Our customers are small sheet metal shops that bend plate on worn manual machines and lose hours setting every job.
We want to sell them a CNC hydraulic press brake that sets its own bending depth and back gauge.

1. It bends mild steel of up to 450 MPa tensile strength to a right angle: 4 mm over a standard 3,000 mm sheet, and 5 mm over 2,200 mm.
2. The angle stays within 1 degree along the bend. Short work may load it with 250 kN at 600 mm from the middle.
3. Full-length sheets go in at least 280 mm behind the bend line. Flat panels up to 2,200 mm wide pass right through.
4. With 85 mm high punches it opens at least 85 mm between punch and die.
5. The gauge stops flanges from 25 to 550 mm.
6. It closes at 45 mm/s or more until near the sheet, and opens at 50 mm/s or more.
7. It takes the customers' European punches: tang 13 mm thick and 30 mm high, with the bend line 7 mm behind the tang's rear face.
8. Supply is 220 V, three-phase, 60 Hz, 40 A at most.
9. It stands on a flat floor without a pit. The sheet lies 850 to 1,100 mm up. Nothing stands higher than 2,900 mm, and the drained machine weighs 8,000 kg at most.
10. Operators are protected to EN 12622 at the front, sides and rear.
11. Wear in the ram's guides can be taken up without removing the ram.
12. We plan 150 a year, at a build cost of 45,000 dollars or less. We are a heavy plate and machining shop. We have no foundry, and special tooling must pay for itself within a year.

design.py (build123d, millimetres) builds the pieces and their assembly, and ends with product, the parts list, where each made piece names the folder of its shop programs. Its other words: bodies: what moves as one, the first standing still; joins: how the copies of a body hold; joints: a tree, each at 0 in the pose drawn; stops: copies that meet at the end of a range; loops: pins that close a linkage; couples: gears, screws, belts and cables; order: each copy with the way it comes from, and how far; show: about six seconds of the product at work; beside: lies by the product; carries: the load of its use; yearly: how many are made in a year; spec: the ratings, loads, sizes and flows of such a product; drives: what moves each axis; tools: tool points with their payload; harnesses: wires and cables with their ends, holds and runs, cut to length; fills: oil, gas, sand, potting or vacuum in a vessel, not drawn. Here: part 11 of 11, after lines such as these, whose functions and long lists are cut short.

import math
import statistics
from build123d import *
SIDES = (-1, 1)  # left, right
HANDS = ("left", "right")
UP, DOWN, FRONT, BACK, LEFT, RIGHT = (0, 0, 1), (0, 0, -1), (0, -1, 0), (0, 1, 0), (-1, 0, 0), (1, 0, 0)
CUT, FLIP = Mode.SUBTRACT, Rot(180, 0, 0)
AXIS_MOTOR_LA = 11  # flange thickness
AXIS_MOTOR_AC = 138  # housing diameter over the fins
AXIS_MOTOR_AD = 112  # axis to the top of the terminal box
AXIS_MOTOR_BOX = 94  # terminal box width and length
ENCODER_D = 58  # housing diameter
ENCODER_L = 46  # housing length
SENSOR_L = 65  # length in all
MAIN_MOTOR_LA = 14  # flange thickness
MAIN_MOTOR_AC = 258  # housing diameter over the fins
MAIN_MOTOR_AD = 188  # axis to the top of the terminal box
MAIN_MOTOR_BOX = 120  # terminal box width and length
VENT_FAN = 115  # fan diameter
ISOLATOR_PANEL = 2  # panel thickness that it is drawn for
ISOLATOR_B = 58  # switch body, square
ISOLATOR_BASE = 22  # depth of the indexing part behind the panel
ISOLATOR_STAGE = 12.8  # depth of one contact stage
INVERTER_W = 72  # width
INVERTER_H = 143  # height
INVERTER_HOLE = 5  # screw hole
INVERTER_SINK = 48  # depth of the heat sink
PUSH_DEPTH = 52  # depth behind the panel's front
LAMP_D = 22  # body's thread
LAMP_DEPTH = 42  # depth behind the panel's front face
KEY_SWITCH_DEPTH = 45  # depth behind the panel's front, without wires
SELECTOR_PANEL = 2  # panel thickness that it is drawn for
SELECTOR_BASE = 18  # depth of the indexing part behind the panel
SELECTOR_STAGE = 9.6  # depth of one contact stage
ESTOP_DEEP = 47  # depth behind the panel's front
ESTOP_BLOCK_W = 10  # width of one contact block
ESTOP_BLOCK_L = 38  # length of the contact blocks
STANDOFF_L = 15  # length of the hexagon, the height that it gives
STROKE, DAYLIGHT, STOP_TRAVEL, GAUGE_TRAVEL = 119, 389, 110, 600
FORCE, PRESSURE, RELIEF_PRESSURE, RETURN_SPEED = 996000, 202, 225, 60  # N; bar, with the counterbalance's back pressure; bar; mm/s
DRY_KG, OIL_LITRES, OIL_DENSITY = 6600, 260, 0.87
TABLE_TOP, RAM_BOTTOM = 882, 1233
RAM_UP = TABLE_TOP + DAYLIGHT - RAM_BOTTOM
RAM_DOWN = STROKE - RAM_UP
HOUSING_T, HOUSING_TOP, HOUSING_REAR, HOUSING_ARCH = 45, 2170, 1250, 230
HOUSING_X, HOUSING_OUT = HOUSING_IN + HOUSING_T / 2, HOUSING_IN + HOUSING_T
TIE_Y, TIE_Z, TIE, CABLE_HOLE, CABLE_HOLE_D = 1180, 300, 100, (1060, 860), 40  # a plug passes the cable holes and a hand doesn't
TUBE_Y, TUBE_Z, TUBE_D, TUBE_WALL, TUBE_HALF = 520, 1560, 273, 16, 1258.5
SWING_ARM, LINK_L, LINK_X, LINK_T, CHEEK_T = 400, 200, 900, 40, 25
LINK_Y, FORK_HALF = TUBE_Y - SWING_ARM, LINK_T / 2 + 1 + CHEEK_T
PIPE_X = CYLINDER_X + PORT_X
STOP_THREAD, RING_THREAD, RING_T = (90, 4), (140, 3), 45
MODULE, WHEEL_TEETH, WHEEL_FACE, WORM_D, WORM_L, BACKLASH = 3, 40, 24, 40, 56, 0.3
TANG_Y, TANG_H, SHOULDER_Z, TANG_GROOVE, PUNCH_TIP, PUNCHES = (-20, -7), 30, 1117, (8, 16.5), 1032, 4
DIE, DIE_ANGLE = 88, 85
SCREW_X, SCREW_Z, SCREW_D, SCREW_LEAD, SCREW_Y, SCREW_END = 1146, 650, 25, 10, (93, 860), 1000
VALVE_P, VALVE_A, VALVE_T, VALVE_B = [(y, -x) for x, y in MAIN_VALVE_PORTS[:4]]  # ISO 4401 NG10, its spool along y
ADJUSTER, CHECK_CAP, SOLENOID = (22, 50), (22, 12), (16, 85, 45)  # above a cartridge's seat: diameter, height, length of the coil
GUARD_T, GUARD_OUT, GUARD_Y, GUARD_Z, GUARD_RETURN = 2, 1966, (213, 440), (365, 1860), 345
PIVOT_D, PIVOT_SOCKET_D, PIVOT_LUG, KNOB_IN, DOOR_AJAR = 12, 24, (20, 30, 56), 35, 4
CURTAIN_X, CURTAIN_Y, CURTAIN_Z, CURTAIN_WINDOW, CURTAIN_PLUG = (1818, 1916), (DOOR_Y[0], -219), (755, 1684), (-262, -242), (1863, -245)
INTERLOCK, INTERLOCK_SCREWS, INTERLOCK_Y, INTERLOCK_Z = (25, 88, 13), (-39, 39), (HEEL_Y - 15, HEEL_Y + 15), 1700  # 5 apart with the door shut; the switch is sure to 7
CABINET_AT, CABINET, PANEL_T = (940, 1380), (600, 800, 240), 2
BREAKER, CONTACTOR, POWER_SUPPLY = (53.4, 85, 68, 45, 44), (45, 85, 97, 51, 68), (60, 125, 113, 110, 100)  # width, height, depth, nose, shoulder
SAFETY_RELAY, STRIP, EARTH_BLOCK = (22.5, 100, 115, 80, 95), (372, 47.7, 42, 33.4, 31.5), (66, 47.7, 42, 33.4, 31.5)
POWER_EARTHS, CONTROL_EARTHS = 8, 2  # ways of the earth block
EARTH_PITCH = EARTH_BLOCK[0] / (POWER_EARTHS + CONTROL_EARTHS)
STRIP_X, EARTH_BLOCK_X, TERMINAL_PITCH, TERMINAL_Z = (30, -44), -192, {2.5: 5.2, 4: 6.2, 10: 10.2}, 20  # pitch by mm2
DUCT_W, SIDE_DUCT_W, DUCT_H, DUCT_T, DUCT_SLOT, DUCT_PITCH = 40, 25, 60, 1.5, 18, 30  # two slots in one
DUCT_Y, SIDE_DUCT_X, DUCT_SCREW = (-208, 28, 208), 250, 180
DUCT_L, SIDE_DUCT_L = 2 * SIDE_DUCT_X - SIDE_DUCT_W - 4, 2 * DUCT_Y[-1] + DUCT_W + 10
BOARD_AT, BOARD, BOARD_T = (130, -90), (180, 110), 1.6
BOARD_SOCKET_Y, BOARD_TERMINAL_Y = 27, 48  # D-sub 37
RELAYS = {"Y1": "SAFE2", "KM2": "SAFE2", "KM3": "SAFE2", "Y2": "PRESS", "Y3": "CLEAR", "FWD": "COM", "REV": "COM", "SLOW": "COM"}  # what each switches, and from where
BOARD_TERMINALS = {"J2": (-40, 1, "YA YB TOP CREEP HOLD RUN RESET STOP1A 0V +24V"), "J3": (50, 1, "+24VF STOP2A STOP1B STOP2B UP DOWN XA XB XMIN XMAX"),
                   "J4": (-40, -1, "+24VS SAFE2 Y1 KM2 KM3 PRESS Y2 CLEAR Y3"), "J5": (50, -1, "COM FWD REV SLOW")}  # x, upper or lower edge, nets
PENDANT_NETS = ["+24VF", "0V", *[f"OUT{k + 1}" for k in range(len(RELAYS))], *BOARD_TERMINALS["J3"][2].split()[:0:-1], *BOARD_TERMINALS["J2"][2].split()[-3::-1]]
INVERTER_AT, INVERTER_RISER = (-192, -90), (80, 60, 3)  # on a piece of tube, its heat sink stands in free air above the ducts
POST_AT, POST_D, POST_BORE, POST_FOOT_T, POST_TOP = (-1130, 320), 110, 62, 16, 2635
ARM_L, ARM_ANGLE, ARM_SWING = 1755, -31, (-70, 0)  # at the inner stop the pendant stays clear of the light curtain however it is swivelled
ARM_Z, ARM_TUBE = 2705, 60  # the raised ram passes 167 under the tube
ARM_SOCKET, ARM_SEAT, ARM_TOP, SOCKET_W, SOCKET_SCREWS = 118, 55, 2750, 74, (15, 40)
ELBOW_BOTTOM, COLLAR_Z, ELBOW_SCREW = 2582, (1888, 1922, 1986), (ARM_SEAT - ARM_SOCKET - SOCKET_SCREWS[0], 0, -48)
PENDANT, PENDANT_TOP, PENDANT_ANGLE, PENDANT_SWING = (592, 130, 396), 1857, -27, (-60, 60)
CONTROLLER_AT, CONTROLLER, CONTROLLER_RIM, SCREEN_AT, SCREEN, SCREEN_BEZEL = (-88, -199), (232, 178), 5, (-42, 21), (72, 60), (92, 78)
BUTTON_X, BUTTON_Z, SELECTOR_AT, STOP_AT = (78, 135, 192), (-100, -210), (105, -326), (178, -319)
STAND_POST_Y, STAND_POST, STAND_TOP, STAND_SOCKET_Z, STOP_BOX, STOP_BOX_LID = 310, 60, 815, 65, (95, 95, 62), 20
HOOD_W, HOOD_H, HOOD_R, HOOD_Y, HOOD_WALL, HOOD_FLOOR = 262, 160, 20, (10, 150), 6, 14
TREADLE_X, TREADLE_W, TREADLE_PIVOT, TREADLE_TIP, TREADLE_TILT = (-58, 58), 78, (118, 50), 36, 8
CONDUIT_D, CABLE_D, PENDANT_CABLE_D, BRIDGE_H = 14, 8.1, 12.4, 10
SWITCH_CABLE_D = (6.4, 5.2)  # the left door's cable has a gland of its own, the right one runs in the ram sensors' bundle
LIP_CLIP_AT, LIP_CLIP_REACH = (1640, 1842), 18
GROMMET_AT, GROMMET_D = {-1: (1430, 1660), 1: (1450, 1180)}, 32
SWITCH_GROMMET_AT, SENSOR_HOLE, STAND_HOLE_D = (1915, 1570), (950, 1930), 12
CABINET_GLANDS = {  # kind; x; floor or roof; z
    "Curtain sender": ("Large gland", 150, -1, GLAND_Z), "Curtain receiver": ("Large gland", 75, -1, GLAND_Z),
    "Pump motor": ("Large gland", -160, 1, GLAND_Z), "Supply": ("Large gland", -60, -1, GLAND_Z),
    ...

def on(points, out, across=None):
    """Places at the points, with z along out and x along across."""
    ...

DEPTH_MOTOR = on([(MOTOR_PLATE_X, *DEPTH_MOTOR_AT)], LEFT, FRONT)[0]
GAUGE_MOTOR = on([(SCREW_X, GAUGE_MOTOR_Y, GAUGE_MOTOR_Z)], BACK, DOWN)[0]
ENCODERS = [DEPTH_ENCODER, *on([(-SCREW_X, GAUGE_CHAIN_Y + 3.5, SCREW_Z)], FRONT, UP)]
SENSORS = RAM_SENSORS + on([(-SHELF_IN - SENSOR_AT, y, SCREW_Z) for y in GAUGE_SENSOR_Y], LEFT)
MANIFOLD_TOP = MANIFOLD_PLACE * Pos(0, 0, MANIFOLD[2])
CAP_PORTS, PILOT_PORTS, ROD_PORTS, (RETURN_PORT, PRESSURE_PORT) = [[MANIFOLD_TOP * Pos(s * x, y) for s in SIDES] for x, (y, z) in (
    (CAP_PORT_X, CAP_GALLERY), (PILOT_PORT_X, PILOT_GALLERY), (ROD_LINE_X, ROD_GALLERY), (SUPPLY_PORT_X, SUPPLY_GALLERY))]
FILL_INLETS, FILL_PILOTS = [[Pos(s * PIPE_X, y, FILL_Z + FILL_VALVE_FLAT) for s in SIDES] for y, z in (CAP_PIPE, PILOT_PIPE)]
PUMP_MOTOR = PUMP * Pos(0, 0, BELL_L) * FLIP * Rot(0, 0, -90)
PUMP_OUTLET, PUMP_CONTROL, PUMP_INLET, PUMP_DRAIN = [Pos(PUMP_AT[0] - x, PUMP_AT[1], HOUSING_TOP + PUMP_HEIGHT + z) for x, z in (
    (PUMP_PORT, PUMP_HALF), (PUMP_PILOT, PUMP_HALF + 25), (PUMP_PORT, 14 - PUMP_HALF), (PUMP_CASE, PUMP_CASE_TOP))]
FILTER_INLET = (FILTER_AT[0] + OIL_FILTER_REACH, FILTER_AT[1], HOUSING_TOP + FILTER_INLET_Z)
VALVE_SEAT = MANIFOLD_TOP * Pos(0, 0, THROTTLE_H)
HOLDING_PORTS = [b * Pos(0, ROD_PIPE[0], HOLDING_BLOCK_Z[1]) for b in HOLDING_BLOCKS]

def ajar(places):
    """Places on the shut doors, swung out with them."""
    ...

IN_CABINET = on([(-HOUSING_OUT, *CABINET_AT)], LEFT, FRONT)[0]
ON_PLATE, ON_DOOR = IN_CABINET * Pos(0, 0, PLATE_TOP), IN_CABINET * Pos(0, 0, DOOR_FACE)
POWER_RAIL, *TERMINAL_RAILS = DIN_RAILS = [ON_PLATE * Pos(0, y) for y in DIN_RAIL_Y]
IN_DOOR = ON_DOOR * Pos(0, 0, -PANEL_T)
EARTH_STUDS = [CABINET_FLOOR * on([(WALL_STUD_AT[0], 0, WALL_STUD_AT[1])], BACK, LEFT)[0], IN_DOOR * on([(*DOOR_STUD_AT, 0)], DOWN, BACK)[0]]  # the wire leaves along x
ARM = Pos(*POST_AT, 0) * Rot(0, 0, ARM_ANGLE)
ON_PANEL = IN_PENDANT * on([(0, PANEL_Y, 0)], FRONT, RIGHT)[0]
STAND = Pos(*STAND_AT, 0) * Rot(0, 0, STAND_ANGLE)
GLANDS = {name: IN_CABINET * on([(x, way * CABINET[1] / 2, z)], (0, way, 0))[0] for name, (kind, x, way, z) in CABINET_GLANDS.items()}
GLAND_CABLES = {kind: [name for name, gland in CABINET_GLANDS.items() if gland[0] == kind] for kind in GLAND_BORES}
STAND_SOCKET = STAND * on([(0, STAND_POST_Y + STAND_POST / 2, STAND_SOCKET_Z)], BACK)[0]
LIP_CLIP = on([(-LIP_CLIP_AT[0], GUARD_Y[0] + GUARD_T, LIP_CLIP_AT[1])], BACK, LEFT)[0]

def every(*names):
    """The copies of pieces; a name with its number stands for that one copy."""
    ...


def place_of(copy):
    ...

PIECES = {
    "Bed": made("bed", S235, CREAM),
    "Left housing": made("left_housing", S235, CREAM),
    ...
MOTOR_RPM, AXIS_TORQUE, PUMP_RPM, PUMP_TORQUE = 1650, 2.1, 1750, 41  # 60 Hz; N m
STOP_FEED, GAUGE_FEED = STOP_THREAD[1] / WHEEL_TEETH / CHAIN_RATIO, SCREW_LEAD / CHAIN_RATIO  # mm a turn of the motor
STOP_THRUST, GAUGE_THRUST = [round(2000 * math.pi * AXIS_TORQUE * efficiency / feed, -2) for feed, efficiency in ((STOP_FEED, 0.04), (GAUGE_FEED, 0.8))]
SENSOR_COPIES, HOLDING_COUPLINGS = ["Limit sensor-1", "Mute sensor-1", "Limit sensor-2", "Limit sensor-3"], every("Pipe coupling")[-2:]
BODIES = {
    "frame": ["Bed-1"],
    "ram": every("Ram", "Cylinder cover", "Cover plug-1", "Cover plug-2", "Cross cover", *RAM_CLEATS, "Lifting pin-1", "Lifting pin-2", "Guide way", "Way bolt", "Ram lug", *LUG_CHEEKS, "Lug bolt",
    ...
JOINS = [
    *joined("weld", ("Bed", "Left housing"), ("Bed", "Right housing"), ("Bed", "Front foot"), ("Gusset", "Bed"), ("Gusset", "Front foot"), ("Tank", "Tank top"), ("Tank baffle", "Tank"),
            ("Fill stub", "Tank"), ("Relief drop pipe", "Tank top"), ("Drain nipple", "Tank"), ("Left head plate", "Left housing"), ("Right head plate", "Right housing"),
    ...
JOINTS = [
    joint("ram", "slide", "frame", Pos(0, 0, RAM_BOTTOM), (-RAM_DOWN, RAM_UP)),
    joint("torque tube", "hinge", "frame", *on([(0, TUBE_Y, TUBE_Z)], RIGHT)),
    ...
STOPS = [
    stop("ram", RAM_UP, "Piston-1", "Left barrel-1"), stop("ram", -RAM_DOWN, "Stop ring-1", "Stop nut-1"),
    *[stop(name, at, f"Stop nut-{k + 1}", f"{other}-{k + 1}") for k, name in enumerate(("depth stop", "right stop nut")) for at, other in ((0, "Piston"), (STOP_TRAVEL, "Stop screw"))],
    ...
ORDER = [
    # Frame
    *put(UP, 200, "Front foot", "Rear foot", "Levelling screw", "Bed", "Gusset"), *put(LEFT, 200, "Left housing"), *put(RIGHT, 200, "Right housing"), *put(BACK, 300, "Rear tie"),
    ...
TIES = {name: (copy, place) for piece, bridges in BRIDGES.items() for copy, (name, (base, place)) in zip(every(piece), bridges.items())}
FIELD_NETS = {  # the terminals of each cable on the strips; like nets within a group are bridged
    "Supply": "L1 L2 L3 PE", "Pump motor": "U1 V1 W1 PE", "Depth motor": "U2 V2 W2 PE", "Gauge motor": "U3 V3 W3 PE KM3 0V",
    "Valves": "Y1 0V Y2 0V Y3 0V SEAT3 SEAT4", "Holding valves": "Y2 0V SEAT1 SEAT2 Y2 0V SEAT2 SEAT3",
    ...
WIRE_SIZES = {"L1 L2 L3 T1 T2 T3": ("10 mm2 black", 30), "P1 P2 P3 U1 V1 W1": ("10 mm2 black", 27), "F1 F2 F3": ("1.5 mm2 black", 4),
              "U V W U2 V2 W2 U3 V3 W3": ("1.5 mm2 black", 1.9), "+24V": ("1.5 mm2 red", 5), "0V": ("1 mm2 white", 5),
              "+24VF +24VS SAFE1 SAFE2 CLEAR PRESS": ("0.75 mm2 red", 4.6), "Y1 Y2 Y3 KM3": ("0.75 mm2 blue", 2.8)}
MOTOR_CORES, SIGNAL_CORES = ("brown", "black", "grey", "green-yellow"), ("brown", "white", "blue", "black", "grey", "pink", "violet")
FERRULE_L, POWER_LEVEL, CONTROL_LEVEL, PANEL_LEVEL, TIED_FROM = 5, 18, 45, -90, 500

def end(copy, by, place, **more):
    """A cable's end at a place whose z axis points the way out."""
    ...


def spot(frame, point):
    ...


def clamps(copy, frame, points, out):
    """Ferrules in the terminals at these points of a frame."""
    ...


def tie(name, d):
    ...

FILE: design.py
def gland(name):
    kind = CABINET_GLANDS[name][0]
    return {"by": f"{kind}-{GLAND_CABLES[kind].index(name) + 1}", "at": spot(GLANDS[name], (0, 0, 8)), "along": list(UP)}


def daisy_chains(nets, sizes=WIRE_SIZES):
    """One wire from each end that has a net to the next that has it."""
    last, wires = {}, []
    for name, row in nets.items():
        for net in dict.fromkeys(row.split()):
            pin = f"{name}.{row.split().index(net) + 1}"
            if net in last and net not in ("PE", "FE"):
                wires.append([net, last[net], pin, *next((size for group, size in sizes.items() if net in group.split()), ("0.5 mm2 blue", 0.2))])
            last[net] = pin
    return wires


def loom(frame, paths):
    """Breakouts and runs of wires that are dressed by hand. Each path leads from an end or hold to the same root, in points of a frame."""
    names, links = {path[0]: name for name, path in paths.items()}, {}
    for path in paths.values():
        for a, b in zip(path, path[1:]):
            links.setdefault(a, {})[b], links.setdefault(b, {})[a] = True, True
    forks = [p for p in links if len(links[p]) > 2 and p not in names]
    names |= {p: f"fork {k}" for k, p in enumerate(forks, 1)}
    onward = {a: Vector(*b) - Vector(*a) for path in paths.values() for a, b in zip(path, path[1:])}
    holds, runs = {names[p]: {"at": spot(frame, p), "along": list(Plane(frame * on([p], onward[p])[0]).z_dir)} for p in forks}, []
    for way in [[a, b] for a in names for b in links[a]]:
        while way[-1] not in names and len(links[way[-1]]) == 2:
            way.append(next(p for p in links[way[-1]] if p != way[-2]))
        if way[-1] in names and way[0] < way[-1]:
            turns = [b for a, b, c in zip(way, way[1:], way[2:]) if math.dist(a, b) + math.dist(b, c) > math.dist(a, c) + 0.01]
            length = round(sum(map(math.dist, way, way[1:])))
            runs.append({"via": [names[way[0]], length, *[spot(frame, p) for p in turns], names[way[-1]]], "dressed": True, **({"cover": "ties"} if length > TIED_FROM else {})})
    return holds, runs


def device(copy, size, way, z, nets, x=0, pitch=None):
    """A row of terminals on the upper or lower side of a device in the cabinet; a narrow one has them four to a tier."""
    count = len(nets.split())
    across, at = count if size[0] > 25 else min(count, 4), (ON_PLATE.inverse() * place_of(copy)).position
    pitch = pitch or min(size[0] / across, 10)
    return copy, [(at.X + x + (n % across - (across - 1) / 2) * pitch, at.Y + way * size[1] / 2, z + n // across * 10) for n in range(count)], way, nets


def strip_pitch(name):
    return TERMINAL_PITCH[10 if name in ("Supply", "Pump motor") else 2.5 if name in ("Gauge sensors", "Ram sensors", "Gate switches") else 4]


def field(name):
    """The inner side of a cable's terminals."""
    x, way = CABINET_GLANDS[name][1:3]
    return device(every("Terminal strip")[way > 0], STRIP, -way, TERMINAL_Z, FIELD_NETS[name], x - STRIP_X[way > 0], strip_pitch(name))


def ducted(name, side, level, rows, more={}):
    """Wires from rows of terminals lie loose in the nearest duct, are tied once in each, and go from duct to duct at one side.

    The mounting plate is wired on the bench."""
    ends, paths = {}, dict(more)
    middles = {key: [round(sum(c) / len(c), 1) for c in zip(*row[1])] for key, row in rows.items()}
    entries = {key: (round(x / DUCT_PITCH) * DUCT_PITCH, min(DUCT_Y, key=lambda v: abs(v - y))) for key, (x, y, z) in middles.items()}
    for key, (copy, points, way, nets) in rows.items():
        ends[key] = {"board": copy, "ref": key, "out": [0, 0, way]} if key in BOARD_TERMINALS else clamps(copy, ON_PLATE, points, (0, way, 0))
        (x, y, z), (slot, duct) = middles[key], entries[key]
        tied = statistics.median_low(u for u, v in entries.values() if v == duct)
        paths[key] = [(x, y + way * FERRULE_L, z), (slot, duct - way * DUCT_W / 2, level), *[(slot, duct + 2 * way, level)] * (slot != tied), (tied, duct, level),
                      *[(side * SIDE_DUCT_X, v, level) for v in DUCT_Y[::-1] if v <= duct], *[path[-1] for path in more.values()]]
    holds, runs = loom(ON_PLATE, paths)
    return {"name": name, "after": "Board screw-1", "ends": ends, "holds": holds, "runs": runs, "wires": daisy_chains({key: row[3] for key, row in rows.items()})}


def power_wiring():
    inverter, z = (INVERTER_W, INVERTER_H - 5 * INVERTER_HOLE), TERMINAL_Z
    rows = {"supply": field("Supply"), "Q1 in": device("Pump breaker-1", BREAKER, -1, z, "T1 T2 T3"), "Q1 out": device("Pump breaker-1", BREAKER, 1, z, "P1 P2 P3"),
            "K1 in": device("Pump contactor-1", CONTACTOR, 1, z, "P1 P2 P3"), "K1 out": device("Pump contactor-1", CONTACTOR, -1, z, "U1 V1 W1"), "pump": field("Pump motor"),
            "Q2 in": device("Control breaker-1", BREAKER, -1, z, "T1 T2 T3"), "Q2 out": device("Control breaker-1", BREAKER, 1, z, "F1 F2 F3"),
            "inverter in": device("Inverter-1", inverter, 1, INVERTER_RISER[1] + INVERTER_SINK + 8, "F1 F2 F3 PE"), "inverter out": device("Inverter-1", inverter, -1, INVERTER_RISER[1] + INVERTER_SINK + 8, "U V W"),
            "supply in": device("Power supply-1", POWER_SUPPLY, -1, z, "F1 F2 PE"),
            "K2 in": device("Axis contactor-1", CONTACTOR, 1, z, "U V W"), "K2 out": device("Axis contactor-1", CONTACTOR, -1, z, "U2 V2 W2"), "depth": field("Depth motor"),
            "K3 in": device("Axis contactor-2", CONTACTOR, 1, z, "U V W"), "K3 out": device("Axis contactor-2", CONTACTOR, -1, z, "U3 V3 W3"), "gauge": field("Gauge motor"),
            "earth": device("Earth block-1", EARTH_BLOCK, 1, z, "PE " * POWER_EARTHS, -CONTROL_EARTHS * EARTH_PITCH / 2, EARTH_PITCH)}
    floor = (ON_PLATE.inverse() * Pos(*tie("floor", 20)["at"])).position
    wiring = ducted("Cabinet power", -1, POWER_LEVEL, rows, {"floor": [tuple(floor), (floor.X, floor.Y, 50), (-SIDE_DUCT_X, floor.Y + 50, POWER_LEVEL + 6), (-SIDE_DUCT_X, -SIDE_DUCT_L / 2, POWER_LEVEL)]})
    in_cabinet, on_door = {"after": "Earth stud-1"}, {"after": "Hinge pin-1"}
    stages = [-ISOLATOR_PANEL - ISOLATOR_BASE - (k + 0.5) * ISOLATOR_STAGE for k in (0, 0, 1)]
    wiring["holds"] |= {"floor": tie("floor", 20) | in_cabinet, "door 1": tie("door 1", 20) | on_door, "door 2": tie("door 2", 20) | on_door}
    wiring["ends"] |= {key: clamps("Isolator-1", place_of("Isolator-1"), [(s * ISOLATOR_B / 2, t * ISOLATOR_B / 4, z) for t, z in zip((1, -1, 1), stages)], (s, 0, 0)) | on_door
                       for key, s in zip(("Q0 in", "Q0 out"), SIDES)}
    for k, (way, stud) in enumerate(zip((1, -1), EARTH_STUDS), 1):
        wiring["ends"][f"fan {k}"] = clamps(f"Cabinet fan-{k}", place_of(f"Cabinet fan-{k}"), [(x, way * (VENT_FAN / 2 + 4), -30) for x in (45, 51)], (0, way, 0)) | on_door
        wiring["ends"][f"stud {k}"] = end(f"Earth stud-{k}", "ring M6", stud * on([(0, 0, 0)], RIGHT, UP)[0], **(on_door if k > 1 else in_cabinet))
    wiring["runs"] += [{"via": ["floor", 565, spot(IN_DOOR, (-255, -300, -35)), "door 1"], "cover": "spiral"}, ["floor", 105, "stud 1"], ["door 1", 140, "stud 2"]]
    wiring["runs"] += [{"via": via, "cover": "ties"} for via in (["door 1", 275, "fan 2"], ["door 1", 305, "door 2"], ["door 2", 425, "fan 1"], ["door 2", 155, "Q0 in"],
                                                                 ["door 2", 325, spot(IN_DOOR, (220, 130, -30)), "Q0 out"])]
    wiring["wires"] += daisy_chains({"supply": "L1 L2 L3", "Q0 in": "L1 L2 L3", "Q0 out": "T1 T2 T3", "Q1 in": "T1 T2 T3", "supply in": "F1 F2", "fan 2": "F1 F2", "fan 1": "F1 F2"})
    wiring["wires"] += [["PE", f"earth.{n}", pin, f"{mm2} mm2 green-yellow"] for n, (pin, mm2) in enumerate(
        (("stud 1.1", 6), ("stud 2.1", 6), ("pump.4", 6), ("inverter in.4", 1.5), ("depth.4", 1.5), ("supply in.3", 1.5), ("gauge.4", 1.5), ("supply.4", 10)), 1)]
    return wiring


def control_wiring():
    z, relays = CONTROL_LEVEL, (("+24VF STOP1A STOP1C RESET +24VS RUN", "0V STOP2A STOP2C SAFE1 KM1"), ("+24VF DOOR1A DOOR1E RESET SAFE1", "0V DOOR2A DOOR2E SAFE2"),
                                ("+24VF OSSD1 SAFE2 SEAT1 SEAT4", "0V OSSD2 CLEAR PRESS"), ("+24VF CREEP SAFE2", "0V MUTE PRESS"))
    rows = {"holding valves": field("Holding valves"), "valves": field("Valves"), "supply out": device("Power supply-1", POWER_SUPPLY, 1, z, "+24V 0V 0V")}
    for k, sides in enumerate(relays, 1):
        rows |= {f"S{k} {key}": device(f"Safety relay-{k}", SAFETY_RELAY, way, z, nets) for key, way, nets in zip(("in", "out"), (1, -1), sides)}
    rows |= {ref: ("Relay board-1", [(BOARD_AT[0] + x, BOARD_AT[1] + way * (BOARD_TERMINAL_Y + 5), STANDOFF_L + 6)], way, nets) for ref, (x, way, nets) in BOARD_TERMINALS.items()}
    rows |= {"K3 coil": device("Axis contactor-2", CONTACTOR, -1, z + 10, "KM3 0V"), "K2 coil": device("Axis contactor-1", CONTACTOR, -1, z + 10, "KM2 0V"),
             "K1 coil": device("Pump contactor-1", CONTACTOR, -1, z + 10, "KM1 0V HOLD RUN"),
             "inverter": device("Inverter-1", (INVERTER_W, INVERTER_H - 5 * INVERTER_HOLE), -1, INVERTER_RISER[1] + INVERTER_SINK + 20, "COM FWD REV SLOW", 22, 5)}
    rows |= {name.lower(): field(name) for name in ("Ram sensors", "Left door switch", "Curtain sender", "Gate switches", "Curtain receiver", "Pedals", "Gauge motor", "Gauge sensors")}
    rows["earth"] = device("Earth block-1", EARTH_BLOCK, 1, TERMINAL_Z, "PE " * CONTROL_EARTHS, POWER_EARTHS * EARTH_PITCH / 2, EARTH_PITCH)
    wiring = ducted("Cabinet control", 1, CONTROL_LEVEL, rows)
    wiring["wires"] += [["PE>0V", "earth.1", "supply out.3", "1.5 mm2 green-yellow"],
                        ["PE>FE", "earth.2", "curtain receiver.5", "1 mm2 pink"], ["FE", "curtain receiver.5", "curtain sender.5", "1 mm2 pink"]]
    return wiring


def pendant_wiring():
    """One cable from the relay board through the arm; behind the panel its jacket ends and the cores go on."""
    def blocks(x, y, deep, xs, half):
        return [(x + u, y + s * half, -deep) for u in xs for s in SIDES]

    (x1, x2, x3), (y1, y2), (cx, cy), spine = BUTTON_X, BUTTON_Z, CONTROLLER_AT, 42
    inputs = "UP DOWN XA XB XMIN XMAX YA YB TOP CREEP START MODE1 MODE2"
    outputs = " ".join(["ON", "0V", *PENDANT_NETS[2:2 + len(RELAYS)]])
    rows = {"start": ("Push button contacts-3", blocks(x1, y2, PUSH_DEPTH, (10,), 14), "+24VF START"),
            "pump off": ("Push button contacts-1", blocks(x1, y1, PUSH_DEPTH, (-10,), 14), "+24VF HOLD"),
            "pump on": ("Push button contacts-2", blocks(x2, y1, PUSH_DEPTH, (10,), 14), "HOLD RUN"),
            "lamp": ("Power lamp terminals-1", [(x3 + s * (LAMP_D / 4 + 0.5), y1, 5 - LAMP_DEPTH) for s in SIDES], "+24VF 0V"),
            "key": ("Key switch contacts-1", blocks(x3, y2, KEY_SWITCH_DEPTH, (-10, 10), 15), "+24VF MODE1 +24VF MODE2"),
            "reset": ("Push button contacts-4", blocks(x2, y2, PUSH_DEPTH, (10,), 14), "+24VF RESET"),
            "selector": ("Selector-1", blocks(*SELECTOR_AT, SELECTOR_PANEL + SELECTOR_BASE + SELECTOR_STAGE + 2, (0,), 11), "+24VF ON"),
            "stop": ("Emergency stop contacts-1", blocks(STOP_AT[0], STOP_AT[1], ESTOP_DEEP, (-5, 5), 14), "STOP1A STOP1B STOP2A STOP2B"),
            **{key: ("Controller-1", [(cx + 5.08 * n, y, -55) for n in range(len(nets.split()))], nets) for key, y, nets in (("inputs", cy + 50, inputs), ("outputs", cy - 55, outputs))}}
    middles = {key: tuple(round(sum(c) / len(c)) for c in zip(*points)) for key, (copy, points, nets) in rows.items()}
    root, jacket = -295, (spine, -215, -PANEL_T - BRIDGE_H - PENDANT_CABLE_D / 2)
    breakouts, paths = (y1, y2, SELECTOR_AT[1]), {}
    for key, (x, y, z) in middles.items():
        first = min(breakouts, key=lambda v: abs(v - y))
        trunk = sorted([v for v in breakouts if min(first, root) <= v <= max(first, root)], key=lambda v: -abs(v - root))
        paths[key] = [(x, y, z - FERRULE_L), (x, y, PANEL_LEVEL), *[(spine, v, PANEL_LEVEL) for v in (*trunk, root)], (spine, root, jacket[2] - 25)]
    holds, runs = loom(ON_PANEL, paths | {"jacket": [jacket, (spine, root + 25, jacket[2]), (spine, root, jacket[2] - 25)]})
    ends = {key: clamps(copy, ON_PANEL, points, DOWN) for key, (copy, points, nets) in rows.items()}
    ends |= {"jacket": {"body": "pendant", "by": "strip", "at": spot(ON_PANEL, jacket), "along": list(DOWN)},
             "board": {"board": "Relay board-1", "ref": "J1", "fitted_in_place": True}}
    holds |= {"gland": gland("Pendant"), **{name: tie(name, PENDANT_CABLE_D) for name in ("arm rear", "arm front", "panel")}}
    arm = [spot(ARM, p) for p in ((0, 0, HOUSING_TOP), (0, 0, POST_TOP), *[(ARM_SOCKET + k * (ARM_L - 2 * ARM_SOCKET) / 4, 0, ARM_Z) for k in range(5)],
                                  (ARM_L, 0, ELBOW_BOTTOM), (ARM_L, 0, PENDANT_TOP))]
    runs += [["board", 555, spot(IN_CABINET, (90, 60, 165)), "gland", 660, [-1430, 960, 2150], "arm rear", 470, "arm front",
              3785, [-1000, 300, 2150], [-1060, 310, 2050], *arm, "panel", 75, "jacket"]]
    cores = [[net, str(n), str(n), SIGNAL_CORES[n % len(SIGNAL_CORES)], 1 if n < 3 else 0.03] for n, net in enumerate(PENDANT_NETS, 1)]
    return {"name": "Pendant", "after": every("Swivel screw")[-1], "ends": ends, "holds": holds, "runs": runs,
            "cables": [{"kind": "30x0.34 screened robot cable", "d": PENDANT_CABLE_D, "from": "board", "to": "jacket", "cores": cores}],
            "wires": daisy_chains({"jacket": " ".join(PENDANT_NETS)} | {key: row[2] for key, row in rows.items()}, {" ".join(PENDANT_NETS): ("0.34 mm2 grey", 0.2)})}


def stand_wiring():
    """From the socket up the post to the emergency stop, and out at its front to the foot switch."""
    y, z, under = STAND_POST_Y, STAND_SOCKET_Z, STAND_TOP + 9
    ends = {"socket": end("Stand socket-1", "lead", STAND_SOCKET * Pos(0, 0, -10) * FLIP, pitch=1.8),
            "pedals": clamps("Foot switch-1", STAND, [(x, HOOD_Y[1], z) for x in (-2.5, 0, 2.5)], BACK)}
    paths = {"socket": [(0, y + 16, z), (0, y - 5, z), (0, y - 5, z + 60)], "pedals": [(0, HOOD_Y[1] + FERRULE_L, z), (0, y - 5, z), (0, y - 5, z + 60)]}
    for key, s in zip(("stop in", "stop out"), SIDES):
        high, out = STAND_TOP + STOP_BOX[2] + 8 - ESTOP_DEEP, ESTOP_BLOCK_L / 2
        ends[key] = clamps("Emergency stop contacts-2", STAND, [(t * ESTOP_BLOCK_W / 2, y + s * out, high) for t in SIDES], (0, s, 0))
        paths[key] = [(0, y + s * (out + FERRULE_L), high), (0, y + s * (out + 18), high), (0, y + s * (out + 18), under), (0, y + s * 5, under), (0, y, under - 30), (0, y - 5, z + 60)]
    holds, runs = loom(STAND, paths)
    runs = [run | ({"cover": "sleeve"} if "pedals" in run["via"] or run["via"][1] > STAND_TOP / 2 else {}) for run in runs]
    return {"name": "Pedal stand", "after": every("Stop box screw")[0], "ends": ends, "holds": holds, "runs": runs,
            "wires": daisy_chains({"socket": FIELD_NETS["Pedals"], "pedals": "+24VF UP DOWN", "stop in": "STOP1B STOP2B", "stop out": "STOP1C STOP2C"}, {})}


def motor_end(copy, motor, side, box, height, d, flange):
    entry = (side * (box / 2 + 3), (height + d / 2) / 2 - 4, -0.19 * d - flange - 0.62 * box)
    return {"motor": end(copy, "ferrule", motor * on([entry], (side, 0, 0), UP)[0], pitch=height / 30)}


def sensor_ends(k):
    """The plugs of one axis: its encoder and its two sensors."""
    return {"encoder": end(f"Encoder-{k + 1}", "M12 4", ENCODERS[k] * on([(ENCODER_D / 2 + 14, 0, -0.6 * ENCODER_L)], RIGHT)[0], keyed="label"),
            **{f"sensor {n + 1}": end(SENSOR_COPIES[2 * k + n], "M12 4", SENSORS[2 * k + n] * Pos(0, 0, -SENSOR_L) * FLIP, keyed="label") for n in (0, 1)}}


def harness(name, d, ends, runs, cables, cover=None, at_ties={}):
    """From a terminal strip through its gland and along the first run; d is the bundle's diameter, except where at_ties gives another."""
    (x, way), nets = CABINET_GLANDS[name][1:3], iter(enumerate(FIELD_NETS[name].split(), 1))
    strip = TERMINAL_RAILS[way > 0] * on([(x, way * 24, TERMINAL_Z)], (0, way, 0), RIGHT)[0]
    holds = {key: tie(key, at_ties.get(key, d)) for key in TIES if any(key in run for run in runs)} | {"gland": gland(name)}
    if "lip" in runs[0]:
        holds["lip"] = {"by": "Lip clip-1", "at": spot(LIP_CLIP, (0, -LIP_CLIP_REACH, d / 2 + 2)), "along": list(LEFT)}
    cables = [{"kind": kind, "d": across, "from": "strip", "to": to,
               "cores": [[net, str(n), str(pin), colour, 0 if net in ("PE", "FE") else amps] for (pin, colour), (n, net) in zip(cores, nets)]} for kind, across, to, cores, amps in cables]
    return {"name": name, "ends": {"strip": end(every("Terminal strip")[way > 0], "ferrule", strip, pitch=strip_pitch(name)), **ends}, "holds": holds, "cables": cables,
            "runs": [["strip", 110, "gland"], {"via": ["gland", *runs[0]], **({"cover": cover} if cover else {})}, *runs[1:]]}

def cable(kind, d, to, colours, amps, pins=None):
    """Its cores take the next terminals of the strip, and these pins at the far end."""
    return kind, d, to, [(pin, colours[pin - 1]) for pin in pins or range(1, int(kind.split("x")[0]) + 1)], amps


def sensor_cables(*sensors):
    return [cable("4x0.25 screened cable", 5.2, "encoder", SIGNAL_CORES, 0.1), *[cable("3x0.34 cable", 4.7, to, SIGNAL_CORES, 0.05, (1, 3, 4)) for to in sensors]]


def poppet_end(copy):
    """The terminals of a cartridge's coil and position switch."""
    return end(copy, "ferrule", place_of(copy) * Pos(0, 0, SOLENOID[1]), pitch=5)


AXIS_MOTOR_ENTRY = (AXIS_MOTOR_BOX, AXIS_MOTOR_AD, AXIS_MOTOR_AC, AXIS_MOTOR_LA)
CURTAIN_SOCKETS = ajar(on([(s * CURTAIN_PLUG[0], CURTAIN_PLUG[1], CURTAIN_Z[0] - 8) for s in SIDES], DOWN))
SWITCH_LEADS = [{"switch": end(copy, "lead", place_of(copy) * on([(0, s * INTERLOCK[1] / 2, INTERLOCK[2] / 2)], (0, s, 0))[0], pitch=1.5)} for copy, s in zip(every("Door switch"), 2 * SIDES)]
SWITCH_GROMMETS = [[s * SWITCH_GROMMET_AT[0], GUARD_Y[1], SWITCH_GROMMET_AT[1]] for s in SIDES]
SWITCH_CABLES = [cable(f"4x{mm2} cable", d, "switch", SIGNAL_CORES, 0.05) for mm2, d in zip((0.75, 0.34), SWITCH_CABLE_D)]

HARNESSES = [
    power_wiring(), control_wiring(), pendant_wiring(), stand_wiring(),
    harness("Supply", 13.4, {"shop": {"by": "open", "at": [-1440, 1240, 700], "out": list(FRONT)}}, [[420, "shop"]], [cable("4x6 cable", 13.4, "shop", MOTOR_CORES, 30)]),
    harness("Gauge sensors", 11, sensor_ends(1),
            [[295, [-HOUSING_X, CABLE_HOLE[0] + 6, CABLE_HOLE[1] - 9], "gauge", 455, [-1220, 1030, 560], "shelf 1", 550, "shelf 2", 315, [-960, 200, 580], "sensor 1"],
             ["shelf 1", 340, [-1050, 740, 570], [-940, 770, 610], "sensor 2"], ["gauge", 390, [-1210, 1060, 620], [-1160, 1070, 760], "encoder"]],
            sensor_cables("sensor 2", "sensor 1"), "sleeve", {"shelf 1": 9, "shelf 2": 5.7}),
    harness("Ram sensors", 12, sensor_ends(0) | SWITCH_LEADS[1],
            [[595, [-HOUSING_X, *SENSOR_HOLE], [-1120, 900, 1850], "tank floor 1", 635, "tank floor 2", 635, "tank floor 3", 635, "tank floor 4",
              695, [1120, 900, 1850], [HOUSING_X, *SENSOR_HOLE], [1370, 880, SENSOR_HOLE[1]], "ram 1", 425, "ram 2", 485, [1420, 210, 2100], [1430, 130, 2230], "encoder"],
             ["ram 2", 365, [1520, 180, 1880], "sensor 1"], ["ram 2", 460, [1440, 195, 1900], [1530, 160, 1750], "sensor 2"],
             ["ram 1", 725, "right switch", 295, SWITCH_GROMMETS[1], "switch"]],
            [*sensor_cables("sensor 1"), cable("4x0.34 cable", 5.2, "sensor 2", SIGNAL_CORES, 0.05), SWITCH_CABLES[1]], "ties", {"ram 2": 18, "right switch": SWITCH_CABLE_D[1]}),
    harness("Left door switch", SWITCH_CABLE_D[0], SWITCH_LEADS[0], [[545, [-1480, 600, 820], "left switch low", 690, "left switch", 295, SWITCH_GROMMETS[0], "switch"]], SWITCH_CABLES[:1]),
    harness("Curtain sender", CONDUIT_D, {"bar": end("Curtain sender-1", "M12 5", CURTAIN_SOCKETS[0])},
            [[515, [-1360, 650, 850], "sender", 985, [-1400, 560, 1480], [-GROMMET_AT[-1][0], GUARD_Y[1], GROMMET_AT[-1][1]], [-1540, 330, 1700], "lip",
              360, [-1725, 300, 1790], "guard high", 460, "guard low", 710, [-1770, 330, 960], "left rib", 360, "left stile", 260, [-1935, -245, 660], "bar"]],
            [cable("5x0.5 cable", 6.2, "bar", SIGNAL_CORES, 0.3)], "conduit 10"),
    harness("Curtain receiver", CONDUIT_D, {"bar": end("Curtain receiver-1", "M12 5", CURTAIN_SOCKETS[1])},
            [[1085, [-1400, 940, 860], [-HOUSING_X, CABLE_HOLE[0] - 7, CABLE_HOLE[1] + 4], [-1120, 1130, 600], "tie top 3", 805, "tie top 2", 805, "tie top 1",
              1230, [1120, 1130, 600], [HOUSING_X, *CABLE_HOLE], [1400, 960, 900], "receiver",
              1255, [GROMMET_AT[1][0], GUARD_Y[1], GROMMET_AT[1][1]], [1490, 320, 1080], [1550, 265, 940], [1780, 255, 905], "right rib",
              360, "right stile", 260, [1935, -245, 660], "bar"]],
            [cable("5x0.5 cable", 6.2, "bar", SIGNAL_CORES, 0.3)], "conduit 10"),
    harness("Pedals", CABLE_D, {"stand": end("Stand socket-1", "M12 8", STAND_SOCKET * Pos(0, 0, 8))},
            [[400, "pedals high", 775, "pedals low",
              1770, [-1400, 0, 120], [-1400, -240, 5], [-1310, -340, 5], [-1130, -365, 5], [-900, -395, 5], [-720, -555, 5], [-675, -780, 45], "stand"]],
            [cable("7x0.75 cable", CABLE_D, "stand", SIGNAL_CORES, 0.1)]),
    harness("Pump motor", 13.4, motor_end("Pump motor-1", PUMP_MOTOR, -1, MAIN_MOTOR_BOX, MAIN_MOTOR_AD, MAIN_MOTOR_AC, MAIN_MOTOR_LA),
            [[905, [-1300, 1100, 2090], [-1130, 980, 1960], "tank low 1", 735, "tank low 2", 755, "tank low 3", 485, [790, 910, 2120], "motor"]],
            [cable("4x6 cable", 13.4, "motor", MOTOR_CORES, 27)]),
    harness("Depth motor", 7.5, motor_end("Axis motor-1", DEPTH_MOTOR, -1, *AXIS_MOTOR_ENTRY),
            [[265, "depth rear", 450, [-1330, 910, 2150], "depth front", 550, [-1385, 430, 2220], [-1365, 280, 2320], "motor"]],  # outboard of the sling
            [cable("4x1 screened cable", 7.5, "motor", MOTOR_CORES, 1.9)]),
    harness("Gauge motor", CABLE_D, motor_end("Brake motor-1", GAUGE_MOTOR, 1, *AXIS_MOTOR_ENTRY),
            [[975, [-HOUSING_X, CABLE_HOLE[0] + 8, CABLE_HOLE[1] + 8], [-1060, 1090, 560], "tie front 1", 805, "tie front 2", 805, "tie front 3", 470, "motor"]],
            [cable("6x0.75 screened cable", CABLE_D, "motor", (*MOTOR_CORES, "red", "white"), 1.9)]),
    harness("Valves", 11.4, {"up": end("Main valve solenoids-1", "ferrule", VALVE_SEAT * on([(15, 83, 90)], RIGHT, BACK)[0], pitch=5),
                             "down": end("Main valve solenoids-1", "ferrule", VALVE_SEAT * on([(-15, -83, 90)], LEFT, BACK)[0], pitch=5), "fast": poppet_end("Descent valve-1")},
            [[895, [-1300, 1050, 2150], [-1120, 940, 2020], "tank high", 555, [-740, 900, 2130], [-720, 840, 2225], "tank top", 495, [-640, 590, 2190], "manifold",
              605, [-100, 580, 2250], [60, 600, 2380], "up"],
             ["manifold", 555, [-250, 470, 2300], [-170, 400, 2460], "down"], ["manifold", 700, [-250, 440, 2200], [-200, 200, 2200], [-60, 180, 2200], "fast"]],
            [*[cable("2x0.75 cable", 5.4, coil, ("brown", "blue"), 1.6) for coil in ("up", "down")], cable("4x0.5 cable", 5.7, "fast", SIGNAL_CORES, 0.8)]),
    harness("Holding valves", 10.9, {hand: poppet_end(copy) for hand, copy in zip(HANDS, every("Holding valve"))},
            [[390, [-HOUSING_X, 1190, 1990], "holding rear", 325, "holding", 465, [-1180, 680, 1810], "holding 1", 1005, "holding 2", 1005, "holding 3", 430, [PIPE_X, 480, 1770], "right"],
             ["holding 1", 490, [-960, 530, 1830], [-1180, 470, 1780], "left"]],
            [cable("4x0.75 cable", 6.4, hand, SIGNAL_CORES, 0.6) for hand in HANDS], at_ties={"holding 2": 6.4, "holding 3": 6.4}),
    harness("Gate switches", 10.9, {hand: lead["switch"] for hand, lead in zip(HANDS, SWITCH_LEADS[2:])},
            [[1085, [-1400, 930, 820], [-HOUSING_X, CABLE_HOLE[0] - 7, CABLE_HOLE[1] - 10], [-1170, 1180, 560], "gate 1", 535, "gate 2", 190, "left"],
             ["gate 2", 715, "gate 3", 145, [324, 1222, 382], "right"]],
            [cable("4x0.75 cable", SWITCH_CABLE_D[0], hand, SIGNAL_CORES, 0.05) for hand in HANDS], at_ties={"gate 3": SWITCH_CABLE_D[0]}),
]

COUPLES = [
    {"follows": "left stop screw", "drive": "depth stop", "ratio": -360 / STOP_THREAD[1], "between": ["Stop screw-1", "Stop nut-1"]},
    {"follows": "worm shaft", "drive": "left stop screw", "ratio": WHEEL_TEETH, "between": ["Worm-1", "Worm wheel-1"]},
    {"follows": "right stop screw", "drive": "worm shaft", "ratio": 1 / WHEEL_TEETH, "between": ["Worm wheel-2", "Worm-2"]},
    {"follows": "right stop nut", "drive": "right stop screw", "ratio": -STOP_THREAD[1] / 360, "between": ["Stop nut-2", "Stop screw-2"]},
    {"follows": "depth motor", "drive": "worm shaft", "between": ["Small sprocket-1", "Large sprocket-1"], "belt": "Motor chain-1"},
    {"follows": "left ball screw", "drive": "back gauge", "ratio": -360 / SCREW_LEAD, "between": ["Ball screw-1", "Ball nut-1"], "unit": True},
    {"follows": "right ball screw", "drive": "left ball screw", "between": ["Large sprocket-4", "Large sprocket-3"], "belt": "Cross chain-1"},
    {"follows": "gauge motor", "drive": "right ball screw", "between": ["Small sprocket-2", "Large sprocket-2"], "belt": "Motor chain-2"},
]

DRIVES = [
    {"joint": "ram", "by": ["Left barrel-1", "Piston-1"], "rated": FORCE, "peak": round(FORCE * RELIEF_PRESSURE / PRESSURE, -3), "speed": RETURN_SPEED},  # both cylinders, downward; they lift 224 kN
    *[{"joint": name, "by": every(motor, f"{motor} shaft"), "rated": thrust, "peak": 1.5 * thrust, "speed": round(feed * MOTOR_RPM / 60, 1)}
      for name, motor, thrust, feed in (("depth stop", "Axis motor", STOP_THRUST, STOP_FEED), ("back gauge", "Brake motor", GAUGE_THRUST, GAUGE_FEED))],
    {"joint": "pump", "by": ["Pump motor-1", "Pump motor shaft-1"], "rated": PUMP_TORQUE, "peak": 2 * PUMP_TORQUE, "speed": 6 * PUMP_RPM},
]

BEND_DEPTH = TABLE_TOP + DIE - 14 - PUNCH_TIP  # the punch 14 deep in the V 40: a right angle in 5 mm plate
SHOW = [
    {"move": {"left door": -DOOR_AJAR, "right door": -DOOR_AJAR, "arm": -8, "pendant": 25}, "seconds": 0.8},
    {"move": {"ram": RAM_UP, "pump": 720}, "seconds": 0.7},
    {"move": {"back gauge": -330, "depth stop": RAM_DOWN + BEND_DEPTH, "pump": 2160}, "seconds": 1.6},
    {"move": {"ram": BEND_DEPTH, "down pedal": TREADLE_TILT, "pump": 3960}, "seconds": 2},
    {"move": {"ram": RAM_UP, "down pedal": 0, "back gauge": 0, "pump": 5760}, "seconds": 2},
    {"move": {"left door": 70, "right door": 70}, "seconds": 1.2},
]


# Hydraulics
# The pump draws through its strainer and feeds P of the main valve; T leads through the filter to the tank. The relief valve opens P at 225 bar.
#   Idle: the spool's open centre sends the oil back and lets the pressure out of the caps. Two valves in series hold the ram up:
#     the holding valve on each cylinder, and behind it the manifold's descent, check and counterbalance valves.
#   Approach (Y2, Y3): holding and descent valves open; the ram falls at 51 mm/s against the throttle in B, and draws oil through the fill valves.
#   Bending (Y2): A feeds both caps, and the rod sides drain through the holding valves and over the counterbalance valve.
#     The knob on the gauge box sets the force, and the gauge reads the caps' own pressure.
#     If a holding valve fails to open, the cap would raise its rod side to 4.76 times the pressure. The relief in that block then opens at 250 bar and passes
#     the 10 L/min round the poppet, so that with the counterbalance's 45 bar the rod side sees 295 bar: 158 kN on the gland, 251 MPa in its screws.
#   Return (Y1): B feeds the rod sides through the check and holding valves, and opens the fill valves, which empty the caps into the tank.

def flow(start, finish, bar, bore, **more):
    """Oil between two places, each a little inside a mouth."""
    return {"of": "oil", "bar": bar, "in": list(start.position), "out": list(finish.position), "bore": bore, **more}


PORT_P, PORT_A, PORT_B, PORT_T = [MANIFOLD_TOP * Pos(x, y, -3) for x, y in (VALVE_P, VALVE_A, VALVE_B, VALVE_T)]
FLOWS = [
    flow(PUMP_OUTLET, PORT_P, RELIEF_PRESSURE, 9), flow(PORT_T, Pos(FILTER_INLET), 3, 9),
    *[flow(PORT_A, inlet, RELIEF_PRESSURE, 9) for inlet in FILL_INLETS], *[flow(PORT_B, pilot, RELIEF_PRESSURE, 3.5) for pilot in FILL_PILOTS],
    *[flow(start, inlet, RELIEF_PRESSURE, 9) for start, inlet in zip(ROD_PORTS, HOLDING_PORTS)],
]

LINK_LOOPS = [{"between": [f"{hand} link", "ram"], "at": [s * LINK_X, LINK_Y, TUBE_Z + LINK_L], "axis": list(RIGHT)} for hand, s in zip(HANDS, SIDES)]

SPEC = {
    "grams": 1000 * round(DRY_KG + OIL_LITRES * OIL_DENSITY),
    "size": [3998, None, ARM_TOP], "volts": 220, "watts": 8500, "flows": FLOWS,
    "mates": [["Punch-1", "Euro punch"], ["Holder body-1", "Euro clamp"], ["Manifold-1", "NG10 subplate"],
              *[[body, "cavity 10", list(place_of(valve).position), list(Plane(place_of(valve)).z_dir)] for body, valve in (
                  ("Holding block-1", "Holding valve-1"), ("Holding block-1", "Rod relief valve-1"), ("Manifold-1", "Relief valve-1"), ("Gauge block-1", "Pressure valve-1"))]],
    "work": [{"drive": "ram", "by": "fluid", "out": "ram", "travel": STROKE, "newtons": FORCE, "rated": DRIVES[0]["peak"]},
             {"drive": "back gauge", "by": "motor", "out": "back gauge", "travel": GAUGE_TRAVEL, "newtons": 1500, "rated": GAUGE_THRUST}],
    "loads": [{"joint": "ram", "newtons": FORCE}, *[{"in": f"{hand.title()} barrel-1", "bar": RELIEF_PRESSURE} for hand in HANDS]],
}

product = {
    "name": "Two-axis CNC hydraulic press brake, 996 kN x 3048", "yearly": 150,
    "pieces": PIECES, "bodies": BODIES, "joins": JOINS, "joints": JOINTS, "stops": STOPS, "loops": LINK_LOOPS, "couples": COUPLES, "drives": DRIVES,
    "tools": [{"on": "Punch-2", "at": [0, 0, PUNCH_TIP], "payload_kg": 200}],  # the heaviest set of punches, or the die on its chains
    "carries": [{"on": ["Die-1"], "newtons": 3600}],  # a plate 3048 x 3048 x 5
    "fills": [{"in": "Tank-1", "of": "mineral oil", "litres": OIL_LITRES}],
    "beside": ["Stand base-1"],
    "order": ORDER, "harnesses": HARNESSES, "show": SHOW, "spec": SPEC,
}
